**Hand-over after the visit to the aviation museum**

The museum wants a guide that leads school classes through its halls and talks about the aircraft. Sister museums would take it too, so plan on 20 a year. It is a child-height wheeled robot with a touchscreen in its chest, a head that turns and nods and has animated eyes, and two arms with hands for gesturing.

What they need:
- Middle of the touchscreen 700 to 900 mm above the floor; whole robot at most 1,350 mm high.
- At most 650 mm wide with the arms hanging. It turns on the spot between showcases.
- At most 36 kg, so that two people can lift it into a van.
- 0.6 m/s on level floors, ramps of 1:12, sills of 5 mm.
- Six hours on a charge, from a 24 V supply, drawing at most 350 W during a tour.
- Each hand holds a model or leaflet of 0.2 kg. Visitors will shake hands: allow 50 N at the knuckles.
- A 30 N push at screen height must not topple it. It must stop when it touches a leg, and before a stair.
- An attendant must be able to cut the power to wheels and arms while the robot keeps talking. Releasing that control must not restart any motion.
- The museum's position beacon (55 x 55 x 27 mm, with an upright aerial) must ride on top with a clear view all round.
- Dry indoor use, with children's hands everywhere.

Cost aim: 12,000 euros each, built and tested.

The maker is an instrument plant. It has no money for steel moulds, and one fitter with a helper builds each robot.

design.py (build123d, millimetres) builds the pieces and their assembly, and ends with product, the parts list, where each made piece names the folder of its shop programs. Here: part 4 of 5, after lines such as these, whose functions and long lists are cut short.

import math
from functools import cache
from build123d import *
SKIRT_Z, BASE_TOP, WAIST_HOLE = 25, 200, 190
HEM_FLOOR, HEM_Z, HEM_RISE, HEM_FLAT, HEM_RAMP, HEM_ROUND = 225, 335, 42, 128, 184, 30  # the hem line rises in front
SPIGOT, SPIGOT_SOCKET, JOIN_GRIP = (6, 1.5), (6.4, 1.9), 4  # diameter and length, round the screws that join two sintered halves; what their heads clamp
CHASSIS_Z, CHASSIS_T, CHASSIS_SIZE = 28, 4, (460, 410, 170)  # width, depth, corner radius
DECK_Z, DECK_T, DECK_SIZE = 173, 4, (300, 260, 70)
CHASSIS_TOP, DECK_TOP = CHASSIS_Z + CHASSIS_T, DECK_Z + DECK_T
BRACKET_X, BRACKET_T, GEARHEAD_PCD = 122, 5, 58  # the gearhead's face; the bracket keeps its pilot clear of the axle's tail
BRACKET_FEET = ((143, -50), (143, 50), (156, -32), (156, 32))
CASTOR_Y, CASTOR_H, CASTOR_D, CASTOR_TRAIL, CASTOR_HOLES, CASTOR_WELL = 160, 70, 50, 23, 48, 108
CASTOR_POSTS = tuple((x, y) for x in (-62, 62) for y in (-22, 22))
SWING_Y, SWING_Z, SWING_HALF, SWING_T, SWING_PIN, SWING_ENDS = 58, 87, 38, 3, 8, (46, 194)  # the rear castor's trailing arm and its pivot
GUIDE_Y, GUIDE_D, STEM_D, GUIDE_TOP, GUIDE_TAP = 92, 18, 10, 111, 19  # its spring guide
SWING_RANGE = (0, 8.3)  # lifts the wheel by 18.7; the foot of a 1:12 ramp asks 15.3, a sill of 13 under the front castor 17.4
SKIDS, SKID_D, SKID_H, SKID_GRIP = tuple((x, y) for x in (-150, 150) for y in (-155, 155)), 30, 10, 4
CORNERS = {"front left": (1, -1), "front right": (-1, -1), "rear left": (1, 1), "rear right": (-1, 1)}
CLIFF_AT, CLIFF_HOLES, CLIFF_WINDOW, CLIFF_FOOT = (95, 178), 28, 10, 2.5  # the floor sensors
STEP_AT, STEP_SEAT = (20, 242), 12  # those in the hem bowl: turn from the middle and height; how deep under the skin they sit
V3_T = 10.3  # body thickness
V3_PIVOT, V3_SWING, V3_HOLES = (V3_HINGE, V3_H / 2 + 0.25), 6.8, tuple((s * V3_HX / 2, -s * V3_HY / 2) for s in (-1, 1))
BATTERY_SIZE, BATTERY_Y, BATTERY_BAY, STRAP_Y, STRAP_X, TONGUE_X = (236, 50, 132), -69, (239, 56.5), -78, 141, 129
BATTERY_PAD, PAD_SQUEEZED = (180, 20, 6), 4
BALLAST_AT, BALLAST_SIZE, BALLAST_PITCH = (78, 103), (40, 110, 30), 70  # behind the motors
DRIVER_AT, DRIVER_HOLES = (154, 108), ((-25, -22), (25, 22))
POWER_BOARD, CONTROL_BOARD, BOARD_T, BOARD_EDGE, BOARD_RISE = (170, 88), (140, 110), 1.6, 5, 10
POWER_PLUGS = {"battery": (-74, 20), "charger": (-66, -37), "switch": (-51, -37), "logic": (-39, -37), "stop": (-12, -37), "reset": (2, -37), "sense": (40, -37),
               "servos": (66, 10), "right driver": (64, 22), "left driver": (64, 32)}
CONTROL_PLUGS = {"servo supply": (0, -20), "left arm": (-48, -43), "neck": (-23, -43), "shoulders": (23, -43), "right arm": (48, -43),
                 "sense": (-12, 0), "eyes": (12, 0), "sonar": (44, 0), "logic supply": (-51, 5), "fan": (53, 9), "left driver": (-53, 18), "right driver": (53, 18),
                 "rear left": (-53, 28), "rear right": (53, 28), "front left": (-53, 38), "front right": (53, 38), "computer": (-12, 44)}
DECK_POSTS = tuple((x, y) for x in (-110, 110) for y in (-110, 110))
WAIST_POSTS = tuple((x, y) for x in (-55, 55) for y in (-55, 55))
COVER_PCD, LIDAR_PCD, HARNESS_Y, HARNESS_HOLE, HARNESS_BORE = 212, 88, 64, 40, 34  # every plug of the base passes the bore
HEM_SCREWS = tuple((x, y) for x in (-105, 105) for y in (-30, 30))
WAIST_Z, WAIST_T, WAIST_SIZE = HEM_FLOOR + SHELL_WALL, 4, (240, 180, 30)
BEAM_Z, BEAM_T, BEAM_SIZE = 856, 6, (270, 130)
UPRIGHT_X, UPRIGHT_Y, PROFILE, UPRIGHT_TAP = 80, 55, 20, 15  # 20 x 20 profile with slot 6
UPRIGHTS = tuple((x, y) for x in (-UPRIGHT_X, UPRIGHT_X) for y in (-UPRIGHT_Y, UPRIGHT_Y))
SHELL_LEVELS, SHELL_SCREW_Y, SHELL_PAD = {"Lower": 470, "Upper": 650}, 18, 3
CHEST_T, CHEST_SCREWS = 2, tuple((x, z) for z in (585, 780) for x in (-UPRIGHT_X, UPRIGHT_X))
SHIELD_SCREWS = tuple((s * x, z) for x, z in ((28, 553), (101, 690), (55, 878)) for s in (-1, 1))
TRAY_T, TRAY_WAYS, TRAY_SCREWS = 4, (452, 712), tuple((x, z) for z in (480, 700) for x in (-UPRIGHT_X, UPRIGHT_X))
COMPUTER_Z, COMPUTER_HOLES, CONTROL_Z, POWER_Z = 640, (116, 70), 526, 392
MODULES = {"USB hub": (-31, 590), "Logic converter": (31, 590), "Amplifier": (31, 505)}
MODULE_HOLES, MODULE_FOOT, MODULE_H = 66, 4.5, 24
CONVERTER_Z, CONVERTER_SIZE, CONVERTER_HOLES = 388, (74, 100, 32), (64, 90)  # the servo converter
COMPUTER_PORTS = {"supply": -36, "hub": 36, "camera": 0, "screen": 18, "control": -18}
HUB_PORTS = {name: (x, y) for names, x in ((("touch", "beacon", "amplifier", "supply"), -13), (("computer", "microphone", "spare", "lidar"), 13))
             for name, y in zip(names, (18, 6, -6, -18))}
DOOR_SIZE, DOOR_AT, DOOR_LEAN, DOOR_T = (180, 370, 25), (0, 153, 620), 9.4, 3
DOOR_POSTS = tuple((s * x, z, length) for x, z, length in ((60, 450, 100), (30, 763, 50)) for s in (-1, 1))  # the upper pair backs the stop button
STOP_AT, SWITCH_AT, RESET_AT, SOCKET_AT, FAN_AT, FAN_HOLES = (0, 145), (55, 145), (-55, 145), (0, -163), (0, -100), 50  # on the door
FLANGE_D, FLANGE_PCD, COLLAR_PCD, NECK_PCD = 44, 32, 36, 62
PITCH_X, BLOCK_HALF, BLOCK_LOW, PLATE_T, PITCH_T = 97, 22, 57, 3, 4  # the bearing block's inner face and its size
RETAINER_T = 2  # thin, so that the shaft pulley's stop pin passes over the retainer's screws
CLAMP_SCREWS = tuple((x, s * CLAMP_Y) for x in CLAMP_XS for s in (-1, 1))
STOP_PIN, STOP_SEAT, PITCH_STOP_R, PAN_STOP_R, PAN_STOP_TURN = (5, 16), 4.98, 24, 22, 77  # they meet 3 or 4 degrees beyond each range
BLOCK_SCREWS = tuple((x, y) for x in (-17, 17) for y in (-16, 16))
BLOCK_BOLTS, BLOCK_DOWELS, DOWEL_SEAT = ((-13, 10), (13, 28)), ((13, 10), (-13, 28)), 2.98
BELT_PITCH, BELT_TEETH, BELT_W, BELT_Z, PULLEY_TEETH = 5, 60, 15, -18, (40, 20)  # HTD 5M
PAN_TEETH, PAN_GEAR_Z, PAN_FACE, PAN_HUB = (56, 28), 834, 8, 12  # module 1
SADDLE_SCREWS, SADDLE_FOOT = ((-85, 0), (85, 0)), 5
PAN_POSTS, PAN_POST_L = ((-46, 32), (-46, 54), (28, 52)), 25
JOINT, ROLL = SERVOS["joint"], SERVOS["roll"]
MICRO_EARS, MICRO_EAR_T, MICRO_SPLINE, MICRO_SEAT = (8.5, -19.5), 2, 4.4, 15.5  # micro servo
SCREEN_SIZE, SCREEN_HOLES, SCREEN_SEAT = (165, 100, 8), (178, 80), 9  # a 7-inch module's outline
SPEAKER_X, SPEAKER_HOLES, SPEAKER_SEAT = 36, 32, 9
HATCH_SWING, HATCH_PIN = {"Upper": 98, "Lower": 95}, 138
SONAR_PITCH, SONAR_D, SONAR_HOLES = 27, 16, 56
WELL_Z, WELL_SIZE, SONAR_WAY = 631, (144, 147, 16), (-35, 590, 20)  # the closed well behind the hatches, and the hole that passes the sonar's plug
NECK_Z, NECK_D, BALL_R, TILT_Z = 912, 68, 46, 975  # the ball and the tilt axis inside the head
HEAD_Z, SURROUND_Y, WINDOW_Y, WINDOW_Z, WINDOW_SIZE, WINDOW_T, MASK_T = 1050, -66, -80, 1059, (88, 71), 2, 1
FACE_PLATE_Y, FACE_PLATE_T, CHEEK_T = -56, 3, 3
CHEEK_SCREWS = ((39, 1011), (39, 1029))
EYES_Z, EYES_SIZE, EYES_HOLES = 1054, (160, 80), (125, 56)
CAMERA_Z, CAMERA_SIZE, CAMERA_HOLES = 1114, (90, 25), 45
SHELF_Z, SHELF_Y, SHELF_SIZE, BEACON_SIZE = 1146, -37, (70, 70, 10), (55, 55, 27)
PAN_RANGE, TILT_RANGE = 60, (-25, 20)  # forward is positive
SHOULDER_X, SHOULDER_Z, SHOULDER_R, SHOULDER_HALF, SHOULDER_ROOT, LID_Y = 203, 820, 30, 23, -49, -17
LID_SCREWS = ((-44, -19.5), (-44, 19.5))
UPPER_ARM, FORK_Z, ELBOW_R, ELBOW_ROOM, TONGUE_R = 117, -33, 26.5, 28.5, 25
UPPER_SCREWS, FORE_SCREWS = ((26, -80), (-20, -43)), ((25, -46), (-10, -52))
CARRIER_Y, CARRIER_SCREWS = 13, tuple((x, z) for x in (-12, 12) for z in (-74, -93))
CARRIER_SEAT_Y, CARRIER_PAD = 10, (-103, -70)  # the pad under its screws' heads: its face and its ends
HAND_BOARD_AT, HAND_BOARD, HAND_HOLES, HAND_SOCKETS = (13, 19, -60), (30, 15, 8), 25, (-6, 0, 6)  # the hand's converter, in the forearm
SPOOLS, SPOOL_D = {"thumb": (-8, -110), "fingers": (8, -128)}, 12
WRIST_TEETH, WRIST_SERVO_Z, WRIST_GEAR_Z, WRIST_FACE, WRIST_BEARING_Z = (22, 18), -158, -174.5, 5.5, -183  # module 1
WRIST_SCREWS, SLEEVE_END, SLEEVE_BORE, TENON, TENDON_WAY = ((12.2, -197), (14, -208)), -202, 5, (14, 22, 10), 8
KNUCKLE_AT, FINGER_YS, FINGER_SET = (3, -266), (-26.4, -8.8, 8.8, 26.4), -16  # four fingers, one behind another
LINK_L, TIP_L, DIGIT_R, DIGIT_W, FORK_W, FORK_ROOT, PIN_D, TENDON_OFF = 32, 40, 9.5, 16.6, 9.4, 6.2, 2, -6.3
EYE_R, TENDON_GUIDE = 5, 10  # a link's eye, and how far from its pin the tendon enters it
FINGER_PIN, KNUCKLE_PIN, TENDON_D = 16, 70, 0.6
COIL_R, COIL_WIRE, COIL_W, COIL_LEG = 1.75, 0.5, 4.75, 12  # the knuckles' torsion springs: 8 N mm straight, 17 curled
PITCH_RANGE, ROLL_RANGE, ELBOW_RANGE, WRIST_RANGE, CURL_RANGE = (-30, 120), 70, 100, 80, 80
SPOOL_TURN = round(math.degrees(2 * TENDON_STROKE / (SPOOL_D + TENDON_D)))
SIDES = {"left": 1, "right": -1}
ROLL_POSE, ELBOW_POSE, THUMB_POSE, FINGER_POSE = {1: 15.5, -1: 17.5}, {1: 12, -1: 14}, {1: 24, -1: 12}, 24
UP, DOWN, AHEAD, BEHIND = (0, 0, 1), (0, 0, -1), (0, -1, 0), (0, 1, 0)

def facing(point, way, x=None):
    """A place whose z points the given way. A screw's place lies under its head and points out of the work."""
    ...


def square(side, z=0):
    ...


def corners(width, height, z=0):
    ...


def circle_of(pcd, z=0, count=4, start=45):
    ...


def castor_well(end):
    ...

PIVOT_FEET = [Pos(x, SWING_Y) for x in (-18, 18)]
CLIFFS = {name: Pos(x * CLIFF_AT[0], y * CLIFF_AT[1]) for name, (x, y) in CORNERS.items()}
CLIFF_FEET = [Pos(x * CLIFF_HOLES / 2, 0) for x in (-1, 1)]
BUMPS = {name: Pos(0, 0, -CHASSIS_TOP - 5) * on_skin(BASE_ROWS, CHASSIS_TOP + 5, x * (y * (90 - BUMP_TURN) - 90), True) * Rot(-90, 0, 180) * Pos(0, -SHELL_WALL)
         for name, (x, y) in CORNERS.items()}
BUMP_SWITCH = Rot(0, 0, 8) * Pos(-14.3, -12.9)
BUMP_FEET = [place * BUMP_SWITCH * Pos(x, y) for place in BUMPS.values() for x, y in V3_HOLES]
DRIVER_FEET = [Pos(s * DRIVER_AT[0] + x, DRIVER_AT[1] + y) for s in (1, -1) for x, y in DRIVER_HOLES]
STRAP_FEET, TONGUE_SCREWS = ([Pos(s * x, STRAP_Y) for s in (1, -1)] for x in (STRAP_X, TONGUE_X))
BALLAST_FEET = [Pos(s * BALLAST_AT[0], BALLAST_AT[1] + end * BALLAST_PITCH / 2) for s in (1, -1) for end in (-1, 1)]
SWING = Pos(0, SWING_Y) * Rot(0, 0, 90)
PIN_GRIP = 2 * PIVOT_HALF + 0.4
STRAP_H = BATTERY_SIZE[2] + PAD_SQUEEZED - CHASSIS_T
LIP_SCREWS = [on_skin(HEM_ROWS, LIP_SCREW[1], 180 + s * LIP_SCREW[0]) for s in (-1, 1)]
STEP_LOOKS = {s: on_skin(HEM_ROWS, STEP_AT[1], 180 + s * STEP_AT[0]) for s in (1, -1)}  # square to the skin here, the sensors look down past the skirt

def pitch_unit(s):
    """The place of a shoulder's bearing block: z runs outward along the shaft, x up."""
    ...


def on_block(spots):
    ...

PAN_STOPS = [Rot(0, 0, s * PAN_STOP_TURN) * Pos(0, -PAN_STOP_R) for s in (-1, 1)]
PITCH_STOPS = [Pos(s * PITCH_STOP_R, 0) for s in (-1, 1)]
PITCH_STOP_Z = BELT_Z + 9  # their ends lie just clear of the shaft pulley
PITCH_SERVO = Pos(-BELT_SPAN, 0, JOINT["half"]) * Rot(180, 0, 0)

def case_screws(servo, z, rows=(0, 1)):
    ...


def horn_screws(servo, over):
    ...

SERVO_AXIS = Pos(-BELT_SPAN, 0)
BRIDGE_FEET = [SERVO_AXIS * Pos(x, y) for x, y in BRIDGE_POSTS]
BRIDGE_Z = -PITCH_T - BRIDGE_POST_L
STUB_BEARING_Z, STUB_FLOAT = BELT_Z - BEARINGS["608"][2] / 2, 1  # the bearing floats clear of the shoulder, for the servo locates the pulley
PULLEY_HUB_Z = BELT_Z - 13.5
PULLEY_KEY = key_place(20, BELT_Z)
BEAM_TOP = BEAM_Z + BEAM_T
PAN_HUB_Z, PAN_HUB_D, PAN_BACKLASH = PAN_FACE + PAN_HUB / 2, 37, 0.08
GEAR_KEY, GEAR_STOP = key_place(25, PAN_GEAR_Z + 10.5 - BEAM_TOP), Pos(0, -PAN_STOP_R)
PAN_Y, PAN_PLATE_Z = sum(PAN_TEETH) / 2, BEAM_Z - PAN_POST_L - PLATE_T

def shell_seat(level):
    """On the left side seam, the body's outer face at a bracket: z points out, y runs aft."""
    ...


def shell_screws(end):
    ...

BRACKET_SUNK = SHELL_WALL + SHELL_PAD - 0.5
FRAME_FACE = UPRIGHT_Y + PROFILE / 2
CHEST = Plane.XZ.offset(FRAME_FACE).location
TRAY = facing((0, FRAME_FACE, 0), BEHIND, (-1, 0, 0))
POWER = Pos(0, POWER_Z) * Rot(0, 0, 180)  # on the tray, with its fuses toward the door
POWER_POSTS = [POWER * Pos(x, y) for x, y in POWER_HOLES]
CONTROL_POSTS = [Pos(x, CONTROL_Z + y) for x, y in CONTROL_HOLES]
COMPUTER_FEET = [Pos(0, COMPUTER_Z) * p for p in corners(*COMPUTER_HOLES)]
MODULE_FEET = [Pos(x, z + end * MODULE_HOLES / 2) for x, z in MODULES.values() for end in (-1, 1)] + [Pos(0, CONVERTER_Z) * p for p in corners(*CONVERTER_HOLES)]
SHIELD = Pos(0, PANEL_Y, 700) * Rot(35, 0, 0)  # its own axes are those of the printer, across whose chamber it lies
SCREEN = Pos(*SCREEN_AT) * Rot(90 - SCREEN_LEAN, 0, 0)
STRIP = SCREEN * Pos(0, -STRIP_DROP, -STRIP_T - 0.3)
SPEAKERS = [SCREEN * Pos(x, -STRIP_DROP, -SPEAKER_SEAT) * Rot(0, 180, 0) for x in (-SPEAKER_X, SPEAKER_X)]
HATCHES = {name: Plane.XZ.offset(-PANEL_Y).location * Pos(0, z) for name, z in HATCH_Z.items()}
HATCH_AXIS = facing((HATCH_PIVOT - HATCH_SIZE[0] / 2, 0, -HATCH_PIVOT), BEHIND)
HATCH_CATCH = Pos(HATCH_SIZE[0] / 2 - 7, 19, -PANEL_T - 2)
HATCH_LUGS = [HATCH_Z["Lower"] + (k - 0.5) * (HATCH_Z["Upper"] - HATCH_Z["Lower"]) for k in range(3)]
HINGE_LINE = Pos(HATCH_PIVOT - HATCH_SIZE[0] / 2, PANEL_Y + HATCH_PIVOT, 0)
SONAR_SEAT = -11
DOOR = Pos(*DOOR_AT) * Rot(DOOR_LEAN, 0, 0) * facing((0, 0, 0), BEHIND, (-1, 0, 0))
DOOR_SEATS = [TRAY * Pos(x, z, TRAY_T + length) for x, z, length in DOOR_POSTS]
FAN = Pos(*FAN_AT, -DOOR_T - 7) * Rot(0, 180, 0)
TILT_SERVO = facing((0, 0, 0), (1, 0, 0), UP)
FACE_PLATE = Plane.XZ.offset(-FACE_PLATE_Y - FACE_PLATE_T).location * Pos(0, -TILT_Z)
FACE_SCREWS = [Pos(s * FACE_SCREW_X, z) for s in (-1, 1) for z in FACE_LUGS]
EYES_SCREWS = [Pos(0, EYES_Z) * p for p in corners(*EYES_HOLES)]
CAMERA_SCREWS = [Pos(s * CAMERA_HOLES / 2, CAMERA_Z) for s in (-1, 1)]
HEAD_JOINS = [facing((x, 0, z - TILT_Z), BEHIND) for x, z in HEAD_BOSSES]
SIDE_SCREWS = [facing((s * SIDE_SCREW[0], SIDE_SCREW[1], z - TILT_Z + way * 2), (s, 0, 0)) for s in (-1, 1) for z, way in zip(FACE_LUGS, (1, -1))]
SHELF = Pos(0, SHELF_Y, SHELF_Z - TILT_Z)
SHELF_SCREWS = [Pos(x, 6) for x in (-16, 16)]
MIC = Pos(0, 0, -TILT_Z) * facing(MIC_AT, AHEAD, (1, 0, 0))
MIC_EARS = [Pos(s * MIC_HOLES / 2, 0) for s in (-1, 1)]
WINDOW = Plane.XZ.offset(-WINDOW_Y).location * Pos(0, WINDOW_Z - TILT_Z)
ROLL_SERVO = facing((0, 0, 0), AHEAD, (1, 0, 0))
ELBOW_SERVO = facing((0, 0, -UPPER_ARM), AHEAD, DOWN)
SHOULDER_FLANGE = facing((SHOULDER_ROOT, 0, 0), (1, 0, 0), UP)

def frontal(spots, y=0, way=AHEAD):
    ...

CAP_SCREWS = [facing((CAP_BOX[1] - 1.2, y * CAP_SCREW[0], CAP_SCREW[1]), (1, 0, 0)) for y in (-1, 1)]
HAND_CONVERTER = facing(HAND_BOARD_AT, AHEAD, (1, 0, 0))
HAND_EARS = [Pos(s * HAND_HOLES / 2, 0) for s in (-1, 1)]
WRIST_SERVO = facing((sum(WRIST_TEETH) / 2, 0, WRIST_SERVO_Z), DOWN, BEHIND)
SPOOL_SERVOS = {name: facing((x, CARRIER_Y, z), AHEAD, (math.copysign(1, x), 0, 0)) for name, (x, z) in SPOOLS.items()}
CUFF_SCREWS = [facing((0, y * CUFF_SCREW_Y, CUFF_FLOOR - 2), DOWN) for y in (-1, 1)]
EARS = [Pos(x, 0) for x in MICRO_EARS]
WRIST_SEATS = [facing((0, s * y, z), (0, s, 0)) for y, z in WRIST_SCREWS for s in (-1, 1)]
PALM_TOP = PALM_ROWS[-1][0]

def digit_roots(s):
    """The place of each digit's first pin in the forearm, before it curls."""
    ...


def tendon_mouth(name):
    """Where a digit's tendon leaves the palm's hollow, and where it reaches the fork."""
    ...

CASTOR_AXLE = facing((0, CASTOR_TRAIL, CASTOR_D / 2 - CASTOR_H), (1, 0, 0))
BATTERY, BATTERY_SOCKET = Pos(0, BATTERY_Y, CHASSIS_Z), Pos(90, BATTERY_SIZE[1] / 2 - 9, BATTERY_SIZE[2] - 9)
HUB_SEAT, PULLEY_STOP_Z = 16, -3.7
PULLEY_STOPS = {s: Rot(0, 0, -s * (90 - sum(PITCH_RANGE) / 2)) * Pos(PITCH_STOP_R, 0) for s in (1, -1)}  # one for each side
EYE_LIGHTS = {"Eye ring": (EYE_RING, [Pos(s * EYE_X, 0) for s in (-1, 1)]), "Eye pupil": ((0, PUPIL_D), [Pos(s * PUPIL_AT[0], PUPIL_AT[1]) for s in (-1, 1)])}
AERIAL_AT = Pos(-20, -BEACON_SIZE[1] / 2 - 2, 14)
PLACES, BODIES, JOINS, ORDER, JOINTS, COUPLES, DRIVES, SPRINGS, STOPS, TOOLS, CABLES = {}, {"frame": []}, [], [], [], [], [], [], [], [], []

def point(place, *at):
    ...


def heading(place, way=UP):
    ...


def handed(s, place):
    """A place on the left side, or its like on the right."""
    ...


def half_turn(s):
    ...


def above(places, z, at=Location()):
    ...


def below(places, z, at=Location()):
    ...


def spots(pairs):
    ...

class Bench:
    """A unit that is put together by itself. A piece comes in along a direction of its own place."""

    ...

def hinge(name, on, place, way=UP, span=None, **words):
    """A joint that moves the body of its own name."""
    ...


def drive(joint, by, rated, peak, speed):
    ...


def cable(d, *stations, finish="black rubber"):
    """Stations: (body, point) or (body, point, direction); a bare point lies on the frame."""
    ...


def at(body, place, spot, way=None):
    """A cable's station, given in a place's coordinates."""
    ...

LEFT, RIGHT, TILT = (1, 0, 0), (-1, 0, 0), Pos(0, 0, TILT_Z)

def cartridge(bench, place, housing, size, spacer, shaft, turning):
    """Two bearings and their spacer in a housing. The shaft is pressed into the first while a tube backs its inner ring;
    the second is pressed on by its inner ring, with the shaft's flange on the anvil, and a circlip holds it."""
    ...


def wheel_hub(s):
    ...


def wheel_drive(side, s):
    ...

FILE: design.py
def castor(bench, end, name, plate, thickness):
    """Screwed from below, into nuts that stay in the plate."""
    place = castor_well(end) * Pos(0, 0, CASTOR_H)
    bench.several("Clinch nut M6", above(square(CASTOR_HOLES), thickness, place), join=(plate, "press"))
    bench.unit([("Castor top", None), ("Castor fork", f"{name} swivel"), ("Castor wheel", f"{name} castor")], place, DOWN)
    bench.screws("Castor screw", below(square(CASTOR_HOLES), -2, place))
    hinge(f"{name} swivel", bench.body, place)
    hinge(f"{name} castor", f"{name} swivel", place * CASTOR_AXLE)


def pillars(bench, piece, screw_name, places, z, plate):
    """Posts that are screwed from under the plate on which they stand."""
    bench.several(piece, above(places, z))
    bench.screws(screw_name, below(places, z - plate))

def build_base(robot):
    robot.put("Chassis plate", Pos(0, 0, CHASSIS_Z))
    robot.several("Skid", above(spots(SKIDS), CHASSIS_Z - SKID_H), DOWN)
    robot.several("Large washer", below(spots(SKIDS), CHASSIS_Z - SKID_GRIP))
    robot.screws("Skid screw", below(spots(SKIDS), CHASSIS_Z - SKID_GRIP - 1))
    for side, s in SIDES.items():
        robot.take(wheel_drive(side, s))
        robot.screws("Bracket screw", above(spots(BRACKET_FEET), CHASSIS_TOP + BRACKET_T, half_turn(s)))
        robot.several("Lock nut", below(spots(BRACKET_FEET), CHASSIS_Z, half_turn(s)))

    front, posts = Bench("front castor unit"), [castor_well(-1) * p for p in spots(CASTOR_POSTS)]
    castor(front, -1, "front", front.put("Castor plate", castor_well(-1) * Pos(0, 0, CASTOR_H)), CHASSIS_T)
    pillars(robot, "Castor post", "Castor post screw", posts, CHASSIS_TOP, CHASSIS_T)
    robot.take(front)
    robot.screws("Castor post screw", above(posts, CASTOR_H + CHASSIS_T))

    rear, guide, pin = Bench("rear castor unit", "castor arm"), Pos(0, GUIDE_Y), SWING * facing((0, -PIN_GRIP / 2, SWING_Z), BEHIND)
    arm = rear.put("Castor arm", SWING * Pos(0, 0, CASTOR_H))
    hinge("castor arm", "frame", SWING * Pos(0, 0, SWING_Z), AHEAD, SWING_RANGE)
    castor(rear, 1, "rear", arm, SWING_T)
    robot.put("Castor pivot", SWING * Pos(0, 0, CHASSIS_TOP))
    robot.screws("Pivot screw", above(PIVOT_FEET, CHASSIS_TOP + SWING_T))
    robot.several("Lock nut", below(PIVOT_FEET, CHASSIS_Z))
    pillars(robot, "Spring guide", "Guide screw", [guide], CHASSIS_TOP, CHASSIS_T)
    robot.take(rear)
    robot.put("Circlip 8", pin, DOWN, 12, join=(robot.put("Castor pin", pin, travel=110), "snap"))
    spring = robot.put("Castor spring", guide * Pos(0, 0, CASTOR_H + SWING_T))
    robot.put("Spring cup", guide * Pos(0, 0, GUIDE_TOP))
    robot.screws("Cup screw", above([guide], GUIDE_TOP + 3))
    SPRINGS.append({"copy": spring, "from": ["castor arm", point(guide, 0, 0, CASTOR_H + SWING_T)], "to": ["frame", point(guide, 0, 0, GUIDE_TOP)]})
    STOPS.extend({"joint": "castor arm", "at": end, "between": ["Castor arm-1", stop]} for end, stop in zip(SWING_RANGE, ("Spring guide-1", "Spring cup-1")))

    for corner in CORNERS:
        robot.put("Cliff sensor", CLIFFS[corner] * Pos(0, 0, CHASSIS_TOP), travel=30)
        robot.screws("Sensor screw", above(CLIFF_FEET, CHASSIS_TOP + CLIFF_FOOT, CLIFFS[corner]))
        name, place = f"{corner} bump", BUMPS[corner] * BUMP_SWITCH * Pos(0, 0, CHASSIS_TOP)
        switch, lever = robot.unit([("Bump switch", None), ("Bump lever", name)], place, travel=30)
        hinge(name, "frame", place * Pos(*V3_PIVOT), DOWN, (0, V3_SWING), holds_by=[lever, switch])
    robot.screws("Switch screw", above(BUMP_FEET, CHASSIS_TOP + V3_T))

    bridge = Bench("battery bridge")
    strap = bridge.put("Battery strap", Pos(0, STRAP_Y, CHASSIS_TOP))
    bridge.put("Battery pad", Pos(0, STRAP_Y, CHASSIS_TOP + STRAP_H - BATTERY_PAD[2]), AHEAD, join=(strap, "glue"))
    robot.take(bridge)
    robot.screws("Battery screw", above(STRAP_FEET, CHASSIS_TOP + 2))
    robot.several("Motor driver", [Pos(s * DRIVER_AT[0], DRIVER_AT[1], CHASSIS_TOP) for s in (1, -1)], travel=150)
    robot.screws("Driver screw", above(DRIVER_FEET, CHASSIS_TOP + MODULE_FOOT))
    robot.several("Ballast block", [Pos(s * BALLAST_AT[0], BALLAST_AT[1], CHASSIS_TOP) for s in (1, -1)])
    robot.screws("Deck screw", below(BALLAST_FEET, CHASSIS_Z))
    pillars(robot, "Deck post", "Deck screw", spots(DECK_POSTS), CHASSIS_TOP, CHASSIS_T)

    deck, cover = Bench("deck unit"), circle_of(COVER_PCD, 0, 6, 0)
    plate = deck.put("Deck", Pos(0, 0, DECK_Z))
    deck.put("Harness grommet", Pos(0, HARNESS_Y, DECK_Z), join=(plate, "snap"))
    deck.put("Lidar", Pos(0, 0, DECK_TOP))
    deck.screws("Lidar screw", circle_of(LIDAR_PCD, DECK_TOP + 3))
    pillars(deck, "Waist post", "Waist screw", spots(WAIST_POSTS), DECK_TOP, DECK_T)
    for place in above(cover, DECK_TOP):
        deck.unit([("Buffer stud", None), ("Buffer rubber", None), ("Buffer nut", None)], place, travel=30)
    robot.take(deck)
    robot.screws("Deck screw", above(spots(DECK_POSTS), DECK_TOP))
    robot.put("Base cover", Location(), travel=220)
    robot.screws("Cover screw", above(cover, BASE_TOP))


def bus_servo(bench, kind, place, turning, way=UP, travel=80):
    name = f"{kind.capitalize()} servo"
    return bench.unit([(name, None), (f"{name} horn", turning)], place, way, travel)


def pitch_drive(side, s):
    bench, unit, shoulder, pulley_body = Bench(f"{side} pitch drive"), pitch_unit(s), f"{side} shoulder pitch", f"{side} pitch pulley"
    servo = unit * PITCH_SERVO
    cartridge(bench, unit, "Bearing block", "6804", "Bearing spacer", "Shoulder shaft", shoulder)
    housing = f"Bearing block-{len(PLACES['Bearing block'])}"
    bench.several("Dowel", above(on_block(BLOCK_DOWELS), -7, unit), join=(housing, "press"))
    bench.put("Bearing retainer", unit * Pos(0, 0, -RETAINER_T), DOWN)
    bench.screws("Retainer screw", below(spots(BLOCK_SCREWS), -RETAINER_T, unit))
    bench.several("Stop pin", above(PITCH_STOPS, PITCH_STOP_Z, unit), DOWN, join=(housing, "press"))
    bench.put("Key", unit * PULLEY_KEY, travel=10, body=shoulder)

    slide, axis = Bench(f"{side} pitch slide"), unit * SERVO_AXIS
    slide.put("Pitch plate", unit * Pos(0, 0, -PITCH_T))
    motor = bus_servo(slide, "joint", servo, pulley_body, DOWN)
    slide.screws("Servo screw", above(case_screws(JOINT, JOINT["half"]), PITCH_T, servo))
    small = slide.put("Horn pulley", axis * Pos(0, 0, BELT_Z), DOWN, body=pulley_body)
    slide.screws("Horn screw", above(horn_screws(JOINT, 4), 0, servo), pulley_body)
    _, outer = slide.unit([("Bearing 608 inner", None), ("Bearing 608 outer", pulley_body)], axis * Pos(0, 0, STUB_BEARING_Z), DOWN, 30)
    JOINS.append([outer, small, "glue"])
    slide.several("Bridge standoff", below(BRIDGE_FEET, -PITCH_T, unit))
    bench.take(slide, heading(unit, DOWN))

    # With the plate at the slack end of its slots, the belt is laid round the horn pulley and the shaft pulley slides into it
    belt = bench.put("Belt", unit * Pos(0, 0, BELT_Z), in_place="wound")
    wheel, bridge = Bench(f"{side} shaft pulley unit", shoulder), Bench(f"{side} bridge unit")
    large = wheel.put("Shaft pulley", unit * Pos(0, 0, BELT_Z))
    wheel.put("Stop pin", unit * PULLEY_STOPS[s] * Pos(0, 0, BELT_Z + PULLEY_STOP_Z), travel=30, join=(large, "press"))
    bench.take(wheel, heading(unit, DOWN), 60)
    bench.screws("Hub screw", [unit * facing((-HUB_SEAT, 0, PULLEY_HUB_Z), RIGHT)], shoulder)
    bridge.put("Pulley bridge", axis * Pos(0, 0, BRIDGE_Z - PLATE_T))
    bridge.put("Pulley stub", axis * Pos(0, 0, BRIDGE_Z), travel=20)
    bridge.screws("Stub screw", below([axis], BRIDGE_Z - PLATE_T))
    bench.take(bridge, heading(unit, DOWN), 40)
    bench.screws("Bridge screw", below(BRIDGE_FEET, BRIDGE_Z - PLATE_T, unit))
    bench.several("Clamp washer", below(spots(CLAMP_SCREWS), -PITCH_T, unit))
    bench.screws("Clamp screw", below(spots(CLAMP_SCREWS), -PITCH_T - 1, unit))
    hinge(shoulder, "frame", Pos(s * SHOULDER_X, 0, SHOULDER_Z), RIGHT, PITCH_RANGE)
    hinge(pulley_body, "frame", Pos(servo.position), RIGHT)
    COUPLES.append({"follows": pulley_body, "drive": shoulder, "between": [small, large], "belt": belt})
    drive(shoulder, motor, 5.7, 8.5, 60)
    return bench


PAN_SERVO = Pos(0, PAN_Y, PAN_PLATE_Z - JOINT["half"])


def shoulder_unit():
    beam, neck, pan = Bench("shoulder unit"), Bench("neck bearing"), Bench("pan drive")
    cartridge(neck, Pos(0, 0, BEAM_TOP), "Neck housing", "6805", "Neck spacer", "Neck post", "head pan")
    plate = beam.put("Shoulder beam", Pos(0, 0, BEAM_Z))
    beam.several("Stop pin", above(PAN_STOPS, BEAM_TOP - STOP_PIN[1]), DOWN, join=(plate, "press"))
    beam.take(neck)
    beam.screws("Neck screw", circle_of(NECK_PCD, BEAM_TOP + 6))
    beam.put("Key", Pos(0, 0, BEAM_TOP) * GEAR_KEY, travel=4, body="head pan")
    wheel = Bench("pan gear unit", "head pan")
    gear = wheel.put("Pan gear", Pos(0, 0, PAN_GEAR_Z))
    wheel.put("Stop pin", GEAR_STOP * Pos(0, 0, PAN_GEAR_Z), travel=30, join=(gear, "press"))
    beam.take(wheel, DOWN, 80)
    beam.screws("Hub screw", [facing((0, PAN_HUB_D / 2, PAN_GEAR_Z + PAN_HUB_Z), BEHIND)], "head pan")
    meshed = Rot(0, 0, 180 / PAN_TEETH[1])
    pan.put("Pan plate", Pos(0, 0, PAN_PLATE_Z))
    motor = pan.unit([("Joint servo", None), ("Joint servo horn", "pan pinion", PAN_SERVO * meshed)], PAN_SERVO, DOWN)
    pan.screws("Servo screw", above(case_screws(JOINT, JOINT["half"]), PLATE_T, PAN_SERVO))
    pinion = pan.put("Pan pinion", Pos(0, PAN_Y, PAN_GEAR_Z) * meshed, body="pan pinion")
    pan.screws("Pinion screw", above(horn_screws(JOINT, PAN_FACE + 1), 0, PAN_SERVO * meshed), "pan pinion")
    beam.several("Pan standoff", below(spots(PAN_POSTS), BEAM_Z))
    beam.take(pan, DOWN)
    beam.screws("Pan plate screw", below(spots(PAN_POSTS), PAN_PLATE_Z))
    hinge("head pan", "frame", Pos(0, 0, NECK_Z), UP, (-PAN_RANGE, PAN_RANGE))
    hinge("pan pinion", "frame", PAN_SERVO)
    COUPLES.append({"follows": "pan pinion", "drive": "head pan", "ratio": -PAN_TEETH[0] / PAN_TEETH[1], "between": [pinion, gear]})
    drive("head pan", motor, 5.7, 8.5, 60)
    for side, s in SIDES.items():
        beam.take(pitch_drive(side, s), DOWN, 220)
        beam.screws("Block screw", above(on_block(BLOCK_BOLTS), BEAM_T, pitch_unit(s)))
    return beam


def shield_unit():
    bench = Bench("shield unit")
    shield = bench.put("Shield", SHIELD)
    bench.put("Screen", SCREEN * Pos(0, 0, -SCREEN_SEAT), DOWN)
    bench.screws("Panel screw", below(corners(*SCREEN_HOLES), -SCREEN_SEAT - SCREEN_SIZE[2] - 1.5, SCREEN))
    for place in SPEAKERS:
        bench.put("Speaker", place)
        bench.screws("Panel screw", above(square(SPEAKER_HOLES), 2.5, place))
    bench.put("Speaker strip", STRIP, join=(shield, "glue"))
    for level, place in HATCHES.items():
        name = f"{level.lower()} hatch"
        door = Bench(f"{name} unit", name)
        leaf = door.put(f"{level} hatch", place)
        catch = door.put("Magnet", place * HATCH_CATCH, DOWN, 20, join=(leaf, "glue"))
        if level == "Lower":
            seat = place * Pos(0, 0, SONAR_SEAT)
            door.unit([("Sonar", None), *[("Sonar mesh", None, seat * Pos(x * SONAR_PITCH / 2, 0)) for x in (-1, 1)]], seat, DOWN)
            door.screws("Small screw", below([Pos(x * SONAR_HOLES / 2, 0) for x in (-1, 1)], -1.6, seat))
        keeper = bench.put("Magnet", place * HATCH_CATCH * Pos(0, 0, -3), join=(shield, "glue"))
        bench.take(door, AHEAD)
        hinge(name, "frame", place * Pos(HATCH_AXIS.position), AHEAD, (0, HATCH_SWING[level]), holds_by=[catch, keeper])
        STOPS.extend({"joint": name, "at": end, "between": [leaf, shield]} for end in (0, HATCH_SWING[level]))
    bench.put("Hatch pin", HINGE_LINE * Pos(0, 0, HATCH_LUGS[0] - 3), DOWN, 200, join=(shield, "press"))  # it grips by its knurl, which is not drawn
    return bench


CONVERTER = TRAY * Pos(0, CONVERTER_Z) * Rot(0, 180, 0)


def module_place(name):
    return TRAY * Pos(*MODULES[name]) * Rot(0, 180, 0)


def tray_unit():
    bench = Bench("tray unit")
    tray = bench.put("Tray", TRAY)
    bench.several("Edge strip", [TRAY * Pos(0, z) for z in TRAY_WAYS], join=(tray, "snap"))
    for name in MODULES:
        bench.put(name, module_place(name))
    bench.put("Servo converter", CONVERTER)
    bench.screws("Module screw", below(MODULE_FEET, -MODULE_FOOT, TRAY))
    bench.put("Computer", TRAY * Pos(0, COMPUTER_Z, TRAY_T))
    bench.screws("Module screw", above(COMPUTER_FEET, TRAY_T + MODULE_FOOT, TRAY))
    for name, place, posts in (("Control board", Pos(0, CONTROL_Z), CONTROL_POSTS), ("Power board", POWER, POWER_POSTS)):
        bench.several("Board standoff", above(posts, TRAY_T, TRAY))
        bench.put(name, TRAY * place * Pos(0, 0, TRAY_T + BOARD_RISE))
        bench.screws("Board screw", above(posts, TRAY_T + BOARD_RISE + BOARD_T, TRAY))
    for x, z, length in DOOR_POSTS:
        bench.put("Long standoff" if length == DOOR_POSTS[0][2] else "Short standoff", TRAY * Pos(x, z, TRAY_T))
    return bench


def door_unit():
    bench, button, socket = Bench("door unit"), DOOR * Pos(*STOP_AT), DOOR * Pos(*SOCKET_AT)
    door = bench.put("Rear door", DOOR)
    body, head = bench.unit([("Stop button", None), ("Stop button head", "stop button")], button)
    bench.put("Stop button nut", button * Pos(0, 0, -DOOR_T - 4), DOWN)
    bench.put("Main switch", DOOR * Pos(*SWITCH_AT), join=(door, "snap"))
    bench.put("Reset switch", DOOR * Pos(*RESET_AT))
    bench.put("Reset nut", DOOR * Pos(*RESET_AT, -DOOR_T - 4), DOWN)
    bench.put("Charge socket", socket)
    bench.put("Socket nut", socket * Pos(0, 0, -DOOR_T - 4), DOWN)
    bench.put("Fan", DOOR * FAN)
    bench.put("Fan guard", DOOR * FAN * Pos(0, 0, 15))
    bench.screws("Fan screw", above(square(FAN_HOLES), 16, DOOR * FAN))
    hinge("stop button", "frame", button, DOWN, (0, 5), holds_by=[head, body])
    JOINTS[-1]["type"] = "slide"
    return bench


def build_torso(robot):
    frame = Bench("torso frame")
    plate = frame.put("Waist plate", Pos(0, 0, WAIST_Z))
    frame.put("Harness grommet", Pos(0, HARNESS_Y, WAIST_Z), join=(plate, "snap"))
    pillars(frame, "Upright", "Upright screw", spots(UPRIGHTS), WAIST_Z + WAIST_T, WAIST_T)
    hem = Bench("hem unit")
    bowl = hem.put("Hem bowl", Location())
    hem.put("Front lip", Location(), BEHIND, 30)
    hem.screws("Lip screw", LIP_SCREWS)
    for piece, way in (("Back lip", AHEAD), ("Left lip", RIGHT), ("Right lip", LEFT), ("Left step seat", BEHIND), ("Right step seat", BEHIND)):
        hem.put(piece, Location(), way, 30, join=(bowl, "glue"))
    for place in below(STEP_LOOKS.values(), -STEP_SEAT):
        hem.put("Step sensor", place, travel=30)
        hem.screws("Panel screw", above(CLIFF_FEET, CLIFF_FOOT, place))
    frame.take(hem, DOWN, 180)
    frame.screws("Hem screw", below(spots(HEM_SCREWS), HEM_FLOOR))
    robot.take(frame)
    robot.screws("Waist screw", above(spots(WAIST_POSTS), WAIST_Z + WAIST_T))

    sides = {(level, s): [half_turn(s) * facing((UPRIGHT_X + PROFILE / 2, y, z), LEFT, BEHIND) for y in (-UPRIGHT_Y, UPRIGHT_Y)]
             for level, z in SHELL_LEVELS.items() for s in (1, -1)}
    chest, tray = above(spots(CHEST_SCREWS), 0, CHEST), above(spots(TRAY_SCREWS), 0, TRAY)
    for place in sum(sides.values(), []) + chest + tray:
        robot.put("Slot nut", place, BEHIND, BEAM_Z + 20 - place.position.Z)
    for (level, s), places in sides.items():
        unit = Bench(f"{'left' if s > 0 else 'right'} {level.lower()} bracket unit")
        bracket, seats = unit.put(f"{level} bracket", half_turn(s)), [half_turn(s) * shell_seat(level) * Pos(0, y * SHELL_SCREW_Y) for y in (-1, 1)]
        unit.several("Clinch nut M3", below(seats, -BRACKET_SUNK - 2), travel=20, join=(bracket, "press"))
        unit.several("Shell pad", above(seats, -BRACKET_SUNK), join=(bracket, "glue"))
        robot.take(unit, (s, 0, 0), 180)
        robot.screws("Slot screw", above(places, 2))
    robot.take(shoulder_unit(), UP, 200)
    robot.screws("Upright screw", above(spots(UPRIGHTS), BEAM_TOP))
    robot.put("Shell saddle", Location())
    robot.screws("Saddle screw", above(spots(SADDLE_SCREWS), BEAM_TOP + SADDLE_FOOT))
    plate = robot.put("Chest plate", CHEST, travel=200)
    robot.put("Sonar grommet", CHEST * Pos(*SONAR_WAY[:2]), join=(plate, "snap"))
    robot.screws("Slot screw", above(chest, CHEST_T))
    robot.take(shield_unit(), AHEAD, 200)
    robot.screws("Shield screw", below(spots(SHIELD_SCREWS), 0, CHEST))
    robot.take(tray_unit(), path=[[0, 50, 0], [0, 0, 30], [0, 170, 0]])
    robot.screws("Tray screw", above(tray, TRAY_T))
    for end, shell in ((-1, "Front shell"), (1, "Back shell")):
        robot.put(shell, Location(), (0, end, 0), 260)
        robot.screws("Shell screw", shell_screws(end))
    robot.take(door_unit(), BEHIND)
    robot.screws("Door screw", above(DOOR_SEATS, 4))


def idler(bench, servo_place, servo, fixed, seat):
    """The bearing opposite a servo's horn, bonded into its seat from the servo's side."""
    _, outer = bench.unit([("Idler inner", fixed), ("Idler outer", None)], servo_place * Pos(0, 0, -servo["face"] - 4), UP, 30)
    JOINS.append([outer, seat, "glue"])


def build_head(robot):
    servo, plate = TILT * TILT_SERVO, TILT * FACE_PLATE
    robot.put("Neck collar", TILT, body="head pan")
    robot.screws("Flange screw", circle_of(COLLAR_PCD, NECK_Z + 4), "head pan")
    motor = robot.unit([("Joint servo", "head pan"), ("Joint servo horn", "head tilt")], servo, LEFT)
    robot.screws("Servo screw", [servo * Rot(turn, 0, 0) * p for turn in (0, 180) for p in case_screws(JOINT, JOINT["half"] + 3, [1])], "head pan")
    robot.put("Horn cheek", TILT, body="head tilt")
    robot.screws("Cheek screw", above(horn_screws(JOINT, CHEEK_T), 0, servo), "head tilt")
    cheek_unit = Bench("idler cheek unit", "head tilt")
    idler(cheek_unit, servo, JOINT, "head pan", cheek_unit.put("Idler cheek", TILT))
    robot.take(cheek_unit, path=[[-5, 0, 0], [0, 0, 80]])
    hinge("head tilt", "head pan", TILT, LEFT, TILT_RANGE)
    drive("head tilt", motor, 3, 4.5, 45)

    face = Bench("face unit", "head tilt")
    face.put("Face plate", plate)
    eyes = plate * Pos(0, EYES_Z, FACE_PLATE_T)
    lit = [(name, None, eyes * place) for name, (_, places) in EYE_LIGHTS.items() for place in places]  # those of its own LEDs that are lit
    face.unit([("Eye matrix", None), *lit], eyes)
    face.unit([("Camera", None), ("Camera glass", None)], plate * Pos(0, CAMERA_Z, FACE_PLATE_T))
    face.screws("Face screw", below(EYES_SCREWS + CAMERA_SCREWS, 0, plate))
    robot.take(face, AHEAD)
    robot.screws("Face screw", below([Pos(s * x, z) for s in (-1, 1) for x, z in CHEEK_SCREWS], -CHEEK_T, plate), "head tilt")
    robot.put("Head front", TILT, AHEAD, 220, "head tilt")
    robot.screws("Panel screw", below(FACE_SCREWS, 0, plate), "head tilt")
    mask = Bench("mask", "head tilt")
    visor = mask.put("Face window", TILT * WINDOW * Pos(0, 0, -WINDOW_T), DOWN, join=(mask.put("Face surround", TILT), "glue"))
    mask.put("Face mask", TILT * WINDOW * Pos(0, 0, -WINDOW_T - MASK_T), DOWN, join=(visor, "glue"))
    robot.take(mask, AHEAD)
    robot.screws("Head screw", above(SIDE_SCREWS, 0, TILT), "head tilt")
    nape = Bench("nape unit", "head tilt")
    nape.put("Head back", TILT)
    nape.put("Microphone", TILT * MIC, travel=40)
    nape.screws("Small screw", above(MIC_EARS, 3, TILT * MIC))
    robot.take(nape, BEHIND, 220)
    robot.screws("Head screw", above(HEAD_JOINS, JOIN_GRIP, TILT), "head tilt")
    shelf, seat = robot.put("Beacon shelf", TILT * SHELF, body="head tilt"), TILT * SHELF * Pos(0, 0, SHELF_SIZE[2])
    robot.screws("Head screw", above(SHELF_SCREWS, 4, TILT * SHELF), "head tilt")
    beacon = robot.unit([("Beacon", "head tilt"), ("Aerial socket", "head tilt", seat * AERIAL_AT), ("Aerial", "head tilt", seat * AERIAL_AT)], seat)
    JOINS.append([beacon[0], shelf, "glue"])  # on double-sided tape


def arm_places(s):
    """The places of shoulder, upper arm and forearm, as the arm hangs."""
    shoulder = Pos(s * SHOULDER_X, 0, SHOULDER_Z)
    upper = shoulder * Rot(0, -s * ROLL_POSE[s], 0)
    return shoulder, upper, upper * Pos(0, 0, -UPPER_ARM) * Rot(0, s * ELBOW_POSE[s], 0)


def carrier_unit(side, fore):
    """The hand's three servos."""
    bench, wrist, gear_body = Bench(f"{side} carrier unit", f"{side} elbow"), f"{side} wrist", f"{side} wrist pinion"
    carrier = bench.put("Servo carrier", fore)
    _, outer = bench.unit([("Bearing 6802 inner", wrist), ("Bearing 6802 outer", None)], fore * Pos(0, 0, WRIST_BEARING_Z), travel=130)
    JOINS.append([outer, carrier, "glue"])
    sleeve = bench.put("Wrist sleeve", fore, travel=140, body=wrist)
    geared, servo = Bench(f"{side} wrist drive", bench.body), fore * WRIST_SERVO
    motor = geared.unit([("Micro servo", None), ("Micro servo output", gear_body)], servo)
    pinion = geared.put("Wrist pinion", servo, body=gear_body)
    geared.screws("Spline screw", above([servo], MICRO_SEAT), gear_body)
    bench.take(geared, heading(fore, LEFT), 40)
    bench.screws("Ear screw", below(EARS, 0, servo))
    hinge(wrist, bench.body, fore * Pos(0, 0, WRIST_BEARING_Z), UP, (-WRIST_RANGE, WRIST_RANGE), after={f"{side} shoulder roll": 15})
    hinge(gear_body, bench.body, servo, DOWN)
    COUPLES.append({"follows": gear_body, "drive": wrist, "ratio": -WRIST_TEETH[0] / WRIST_TEETH[1], "between": [pinion, sleeve]})
    drive(wrist, motor, 0.3, 0.5, 120)
    for name, place in SPOOL_SERVOS.items():
        body, servo = f"{side} {name}", fore * place
        motor = bench.unit([("Micro servo", None), ("Micro servo output", body)], servo, travel=60)
        bench.screws("Ear screw", above(EARS, MICRO_EAR_T, servo))
        bench.put("Tendon spool", servo, travel=30, body=body)
        bench.screws("Spline screw", above([servo], MICRO_SEAT), body)
        drive(body, motor, 0.25, 0.44, 220)
    return bench


def hand_unit(side, s, fore):
    bench, wrist = Bench(f"{side} hand", f"{side} wrist"), f"{side} wrist"
    palm = bench.put(f"{side.capitalize()} palm", fore)
    for name, curl in (("thumb", THUMB_POSE[s]), ("fingers", FINGER_POSE)):
        hinge(f"{side} {name}", f"{side} elbow", fore * SPOOL_SERVOS[name], UP if name == "thumb" else DOWN, [(end - curl) * SPOOL_TURN / CURL_RANGE for end in (0, CURL_RANGE)],
              after={f"{side} shoulder roll": 15})
    for count, (name, root) in enumerate(digit_roots(s).items()):
        spool, curl = ("thumb", THUMB_POSE[s]) if name == "thumb" else ("fingers", FINGER_POSE)
        first, second = f"{side} {name} knuckle", f"{side} {name} tip"
        near = fore * root * Rot(0, 0, -curl)
        far = near * Pos(LINK_L, 0) * Rot(0, 0, -curl)
        digit, spring = Bench(f"{side} {name} unit", first), "Finger spring" if curl == FINGER_POSE else "Thumb spring"
        link = digit.put("Finger link", near)
        digit.put("Knuckle cap", near, BEHIND, 30, join=(link, "glue"))
        coils = [digit.put(spring, near, RIGHT, 30), digit.put(spring, far, body=second, path=[[30 * v for v in heading(near, LEFT)]])]
        tip = digit.put("Fingertip", far, LEFT, 40, second)
        digit.put("Finger pin", far * Pos(0, 0, -FINGER_PIN / 2), travel=25, body=second, join=(tip, "press"))  # by its knurl
        bench.take(digit, heading(fore * root, LEFT), 40)
        if name == "thumb":
            bench.put("Finger pin", near * Pos(0, 0, -FINGER_PIN / 2), (0, 0, -s), 25, join=(palm, "press"))
        for body, on, place, coil in ((first, wrist, near, coils[0]), (second, first, far, coils[1])):
            hinge(body, on, place, DOWN, (-curl, CURL_RANGE - curl))
            # The mean ratio: the tendon sets only the sum of both knuckles, and equal springs share it until a link meets something
            COUPLES.append({"follows": body, "drive": f"{side} {spool}", "ratio": CURL_RANGE / SPOOL_TURN, "cable": True})
            SPRINGS.append({"copy": coil, "from": [on, point(place * Rot(0, 0, curl), -COIL_LEG, COIL_R, 0.3 - COIL_W / 2)],
                            "to": [body, point(place, COIL_LEG, COIL_R, COIL_W / 2 - 0.3)]})
        (x, z), lane = SPOOLS[spool], 0.7 * (count - 2.5) if count else 0
        y = CARRIER_Y - 14.25 + lane
        x -= math.copysign(SPOOL_D / 2 + TENDON_D / 2, x)
        mouth = [(s * p.X, p.Y, p.Z) for p in tendon_mouth(name)]
        # A braided tendon, not a wire; its turns on the spool are not drawn
        cable(TENDON_D, at(f"{side} {spool}", fore, (x, y, z), DOWN), at(f"{side} elbow", fore, (x, lane, WRIST_SERVO_Z), DOWN), at(wrist, fore, (x, lane, PALM_TOP - 6), DOWN),
              *[(wrist, point(fore, *p), heading(fore, tuple(Vector(mouth[1]) - Vector(mouth[0])))) for p in mouth],
              *[at(wrist, fore * root, (-FORK_ROOT, TENDON_OFF, 0), LEFT)] * (name == "thumb"),
              at(first, near, (TENDON_GUIDE, TENDON_OFF, 0), LEFT), at(first, near, (LINK_L - TENDON_GUIDE, TENDON_OFF, 0), LEFT),
              at(second, far, (FORK_ROOT, TENDON_OFF, 0), LEFT), at(second, far, (17, TENDON_OFF, 0), LEFT), finish="white")
    bench.put("Knuckle pin", fore * facing((s * KNUCKLE_AT[0], KNUCKLE_PIN / 2, KNUCKLE_AT[1]), AHEAD), DOWN, 90, join=(palm, "press"))  # by its knurl
    TOOLS.append({"on": palm, "at": point(fore, -s * 20, 0, KNUCKLE_AT[1]), "payload_kg": 0.2})
    return bench

def build_arm(robot, side, s):
    shoulder, upper, fore = arm_places(s)
    pitch, roll, elbow, wrist, own = f"{side} shoulder pitch", f"{side} shoulder roll", f"{side} elbow", f"{side} wrist", side.capitalize()
    on = lambda place, places, z=0: [place * handed(s, p) for p in above(places, z)]
    servo, fork_place, elbow_servo, disc = (p * handed(s, q) for p, q in ((shoulder, ROLL_SERVO), (upper, ROLL_SERVO), (upper, ELBOW_SERVO), (fore, ROLL_SERVO)))

    robot.put(f"{own} shoulder", shoulder, (s, 0, 0), body=pitch)
    robot.screws("Flange screw", on(shoulder, [SHOULDER_FLANGE * p for p in circle_of(FLANGE_PCD)], 4), pitch)
    motor = robot.unit([("Roll servo", pitch), ("Roll servo horn", roll, fork_place)], servo)
    robot.screws("Roll servo screw", below(case_screws(ROLL, 0, [1]), -SHOULDER_HALF, servo), pitch)
    robot.put(f"{own} shoulder lid", shoulder, AHEAD, body=pitch)
    robot.screws("Arm screw", on(shoulder, frontal(LID_SCREWS), 20), pitch)
    hinge(roll, pitch, shoulder, (0, -s, 0), (0, ROLL_RANGE))
    drive(roll, motor, 6, 9, 60)

    back = Bench(f"{side} upper arm", roll)
    idler(back, fork_place, ROLL, pitch, back.put(f"{own} upper back", upper))
    motor = back.unit([("Joint servo", None), ("Joint servo horn", elbow, disc)], elbow_servo)
    back.screws("Servo screw", below(case_screws(JOINT, 0, [1]), -JOINT["face"], elbow_servo))
    robot.take(back, BEHIND)
    robot.put(f"{own} upper front", upper, AHEAD, body=roll)
    robot.screws("Roll horn screw", above(horn_screws(ROLL, 3), 0, fork_place), roll)
    robot.screws("Arm screw", on(upper, frontal(UPPER_SCREWS), JOIN_GRIP), roll)
    robot.put("Shoulder cap", upper * half_turn(s), LEFT, body=roll)
    robot.screws("Small screw", above(CAP_SCREWS, 0, upper * half_turn(s)), roll)
    # The controller lifts the arm before it folds the elbow, and swings it out before it turns the wrist or opens the thumb: the body is in their way
    hinge(elbow, roll, fore, (0, s, 0), (-ELBOW_POSE[s], ELBOW_RANGE - ELBOW_POSE[s]), after={pitch: 90, roll: 25})
    drive(elbow, motor, 3, 4.5, 90)

    back = Bench(f"{side} forearm", elbow)
    idler(back, disc, JOINT, roll, back.put(f"{own} forearm back", fore))
    converter = fore * handed(s, HAND_CONVERTER) * half_turn(s)
    back.put("Hand converter", converter)
    back.screws("Ear screw", above(HAND_EARS, BOARD_T, converter))
    back.take(carrier_unit(side, fore), AHEAD)
    back.screws("Carrier screw", above(frontal(CARRIER_SCREWS, CARRIER_SEAT_Y), 0, fore))
    robot.take(back, BEHIND)
    robot.put(f"{own} forearm front", fore, AHEAD, body=elbow)
    robot.screws("Horn screw", above(horn_screws(JOINT, 3.5), 0, disc), elbow)
    robot.screws("Arm screw", on(fore, frontal(FORE_SCREWS, way=BEHIND), JOIN_GRIP), elbow)
    robot.put("Cuff", fore * half_turn(s), DOWN, 125, elbow)
    robot.screws("Small screw", above(CUFF_SCREWS, 0, fore), elbow)
    robot.put("Wrist", fore, DOWN, 40, wrist)
    robot.screws("Small screw", above(WRIST_SEATS[:2], 0, fore), wrist)
    robot.take(hand_unit(side, s, fore), path=[[(TENON[2] + 1) * v for v in heading(fore, DOWN)], [s * 120, 0, 0]])
    robot.screws("Small screw", above(WRIST_SEATS[2:], 0, fore), wrist)

    # The arm's own fused branch of the servo bus: through the hollow shaft, and from plug to plug down to the hand's converter
    cable(BUS_D, *to_front(f"{side} arm", s * 41), ("frame", (s * 48, 8, 510), UP), ("frame", (s * 36, -8, 700), UP), ("frame", (s * 34, -8, 796), UP),
          ("frame", (s * 58, 0, SHOULDER_Z), (s, 0, 0)), at(pitch, servo, (3 - ROLL["tail"], 0, 0), LEFT))
    # Under the shoulder and under the elbow the lead hangs in a bow, which pays out through its slot as the joint turns
    bow = lambda body, place, *stations: [at(body, place, (s * x, y, z), (s * u, v, w)) for (x, y, z), (u, v, w) in stations]
    cable(BUS_D, *bow(pitch, shoulder, ((-7, 0, 3 - ROLL["width"] / 2), (0.75, 0, -0.66))),
          *bow(roll, upper, ((4, 0.5, -31), (0.78, 0, -0.63)), ((18, -9, -47), (0.12, -0.55, -0.83)), ((9, -14, -68), (-0.66, 0.29, -0.69)),
               ((0, 0, JOINT["tail"] - 3 - UPPER_ARM), (0, 0.5, -0.87))))
    cable(BUS_D, *bow(roll, upper, ((-13, 0, 8 - UPPER_ARM), (-0.75, 0, -0.66)), ((-19.5, 0, -6.5 - UPPER_ARM), DOWN)),
          *bow(elbow, fore, ((-4.5, -1, -28.5), (0.53, -0.35, -0.78)), ((6, -19, -43), (0.56, -0.52, -0.64)), ((20, -13, -60.5), (0.28, 0.87, -0.41)),
               ((13, 14, -56.5), (-0.4, 0.9, 0.2))))
    # From it, a lead of its own for each micro servo
    ways = ([((-4, 8.5, SPOOLS["thumb"][1] + 6), DOWN)], [((16.5, 7.5, -106), DOWN), ((12.5, 8.5, SPOOLS["fingers"][1] + 6), (-0.5, 0, -1))],
            [((17.5, 3.5, -106), DOWN), ((17.5, 3.5, WRIST_SERVO_Z + 16), DOWN)])
    for x, way in zip(HAND_SOCKETS, ways):
        cable(2.5, at(elbow, converter, (x, -4, HAND_BOARD[2] - 2), (0, -0.6, 0.8)), at(elbow, converter, (x, -20, HAND_BOARD[2] + 8.5), AHEAD),
              *[at(elbow, fore, *station) for station in way])


BUS_D, PACK_D, FEED_D = 4.5, 9, 7.5  # 2 x 0.75 + 2 x 0.14, 2 x 4 and 2 x 2.5 square mm
BOARD_FACE = TRAY_T + BOARD_RISE + BOARD_T


def power_plug(name, way=UP):
    return at("frame", TRAY * POWER, (*POWER_PLUGS[name], BOARD_FACE), way)


def control_plug(name, way=UP):
    x, y = CONTROL_PLUGS[name]
    return at("frame", TRAY, (x, CONTROL_Z + y, BOARD_FACE), way)


def off(plug, out, rise, way):
    """A station behind a board's plug, so far out from it and above it."""
    x, y, z = plug[1]
    return "frame", (x, y + out, z + rise), way


def from_below(plug, out=34):
    return [off(plug, out, -out, UP), plug]


def module_plug(name, pole, way):
    return at("frame", module_place(name), (9.5 + 7 * pole, 3.5 - MODULE_HOLES / 2, 13), way)


def to_module(name, pole):
    """From below and in front, into a module's plug."""
    end = module_plug(name, pole, DOWN)
    return [off(end, -22, -24, UP), end]


def to_converter(x):
    """From the tray's lower way, over the servo converter to a terminal."""
    end = at("frame", CONVERTER, (x, 7 - CONVERTER_SIZE[1] / 2, 13), DOWN)
    return [through_tray(x, TRAY_WAYS[0]), ("frame", (x, 0, CONVERTER_Z), DOWN), off(end, -20, 0, BEHIND), end]


def computer_port(name, way=BEHIND):
    return at("frame", TRAY, (-COMPUTER_PORTS[name], COMPUTER_Z + 40, TRAY_T + 11.5), way)


def from_computer(name):
    """Out of its socket and through the tray's upper way."""
    return [computer_port(name), through_tray(COMPUTER_PORTS[name], TRAY_WAYS[1] + 3)]


def from_hub(name, rise=1):
    """Out of its socket, and then up or down."""
    start = at("frame", module_place("USB hub"), (*HUB_PORTS[name], MODULE_H - 5), UP)
    return [start, off(start, -34 + rise * HUB_PORTS[name][1] / 2, rise * 30, (0, 0, rise))]


def backward(stations):
    return [(body, spot, [-v for v in way]) for body, spot, way in stations[::-1]]


def trunk(lane):
    """Up through the deck's and the waist's grommets: lane 0 in the middle, and six to each side of it, counted from the back."""
    turn = math.radians(math.copysign(abs(lane) - 0.5, lane) * 360 / 13)
    x, y = (11 * math.sin(turn), 11 * math.cos(turn)) if lane else (0, 0)
    return [("frame", (x, HARNESS_Y + y, z), UP) for z in (DECK_Z - 8, WAIST_Z + 15)]


def through_tray(x, z, way=AHEAD):
    return "frame", (x, FRAME_FACE + TRAY_T / 2, z), way


def to_way(name, x):
    """From a plug on the control board, down to the tray's lower way."""
    start = control_plug(name)
    half = (start[1][2] - TRAY_WAYS[0]) / 2
    return [start, ("frame", ((start[1][0] + x) / 2, start[1][1] + min(half, 34), TRAY_WAYS[0] + half), DOWN)]


def to_front(name, x):
    return [*to_way(name, x), through_tray(x, TRAY_WAYS[0])]


def up_the_neck(x):
    return [("frame", (x, 3, PAN_GEAR_Z - 12), UP), ("head pan", (x, 3.5, NECK_Z - 2), UP), ("head pan", (2.2 * x, 22, NECK_Z + 32), UP), ("head tilt", (3 * x, 26, TILT_Z + 30), UP)]


def lay_base_cables():
    # The pack's lead lies in a loop over the motors, long enough to follow the pack out of its bay
    cable(PACK_D, at("frame", BATTERY * BATTERY_SOCKET, (0, 0, 0), RIGHT), at("frame", BATTERY * BATTERY_SOCKET, (-25, 0, 0), RIGHT), ("frame", (5, -25, 152), (-1, 0.5, 0)),
          ("frame", (-50, -22, 150), (-1, 0.2, 0)), ("frame", (-85, 22, 143), (0, 1, -0.2)), ("frame", (-40, HARNESS_Y, 128), LEFT), *trunk(0), *from_below(power_plug("battery", DOWN), 40))
    for side, s in SIDES.items():
        plug = lambda x, way: ("frame", (s * DRIVER_AT[0] + x, DRIVER_AT[1] - 20.5, CHASSIS_TOP + 13), way)
        inward = lambda y, z: ("frame", (s * 50, y, z), (-s, 0, 0))
        cable(5, plug(9, UP), ("frame", (s * 124, 88, 112), (-s, 0, 0.4)), inward(80, 130), *trunk(s), *from_below(power_plug(f"{side} driver", DOWN)))
        cable(5, plug(17, UP), ("frame", (s * 150, 74, 122), (-s, -0.3, 0.6)), ("frame", (s * 70, 14, 140), (-s, -0.5, 0)), at("frame", wheel_hub(s), (44, 0, -84), RIGHT))
        to_board = lambda lane, name: [*trunk(s * lane), ("frame", (s * (16 + 4 * lane), 134, POWER_Z - 20), UP), *from_below(control_plug(name, DOWN), 40)]
        cable(3.5, plug(13, UP), ("frame", (s * 136, 90, 126), (-s, 0, 0.5)), inward(76, 136), *to_board(2, f"{side} driver"))
        # Floor sensor and bump switch of each corner share a plug
        for end, lane, ways in (("rear", 3, [((s * 85, 125, 118), (-s * 0.3, -1, 0.5))]),
                                ("front", 5, [((s * 134, -112, 118), (0.1 * s, 1, 0.7)), ((s * 122, 10, 150), (-0.5 * s, 1, 0))])):
            corner = f"{end} {side}"
            starts = (at("frame", CLIFFS[corner], (0, 0, CHASSIS_TOP + 7), UP), at("frame", BUMPS[corner] * BUMP_SWITCH, (-9, -14, CHASSIS_TOP + 7.5), UP))
            for k, start in enumerate(starts):
                cable(2.5, start, *[("frame", (x + s * 3 * k, y, z), way) for (x, y, z), way in ways], inward(82 - 4 * (lane + k), 140), *to_board(lane + k, corner))
        # The hem bowl's floor sensor joins the plug of its front corner
        cable(2.5, at("frame", STEP_LOOKS[s], (0, 0, -STEP_SEAT - 7), DOWN), ("frame", (s * 50, 0, 285), BEHIND), ("frame", (s * 44, 134, POWER_Z - 20), UP),
              *from_below(control_plug(f"front {side}", DOWN), 40))
    cable(4, ("frame", (0, 38, DECK_TOP + 14), (0, 1, 0.3)), *[("frame", (0, HARNESS_Y - 11, z), UP) for z in (WAIST_Z - 16, WAIST_Z + 15)], ("frame", (36, 0, 400), UP),
          *backward(from_hub("lidar", -1)))
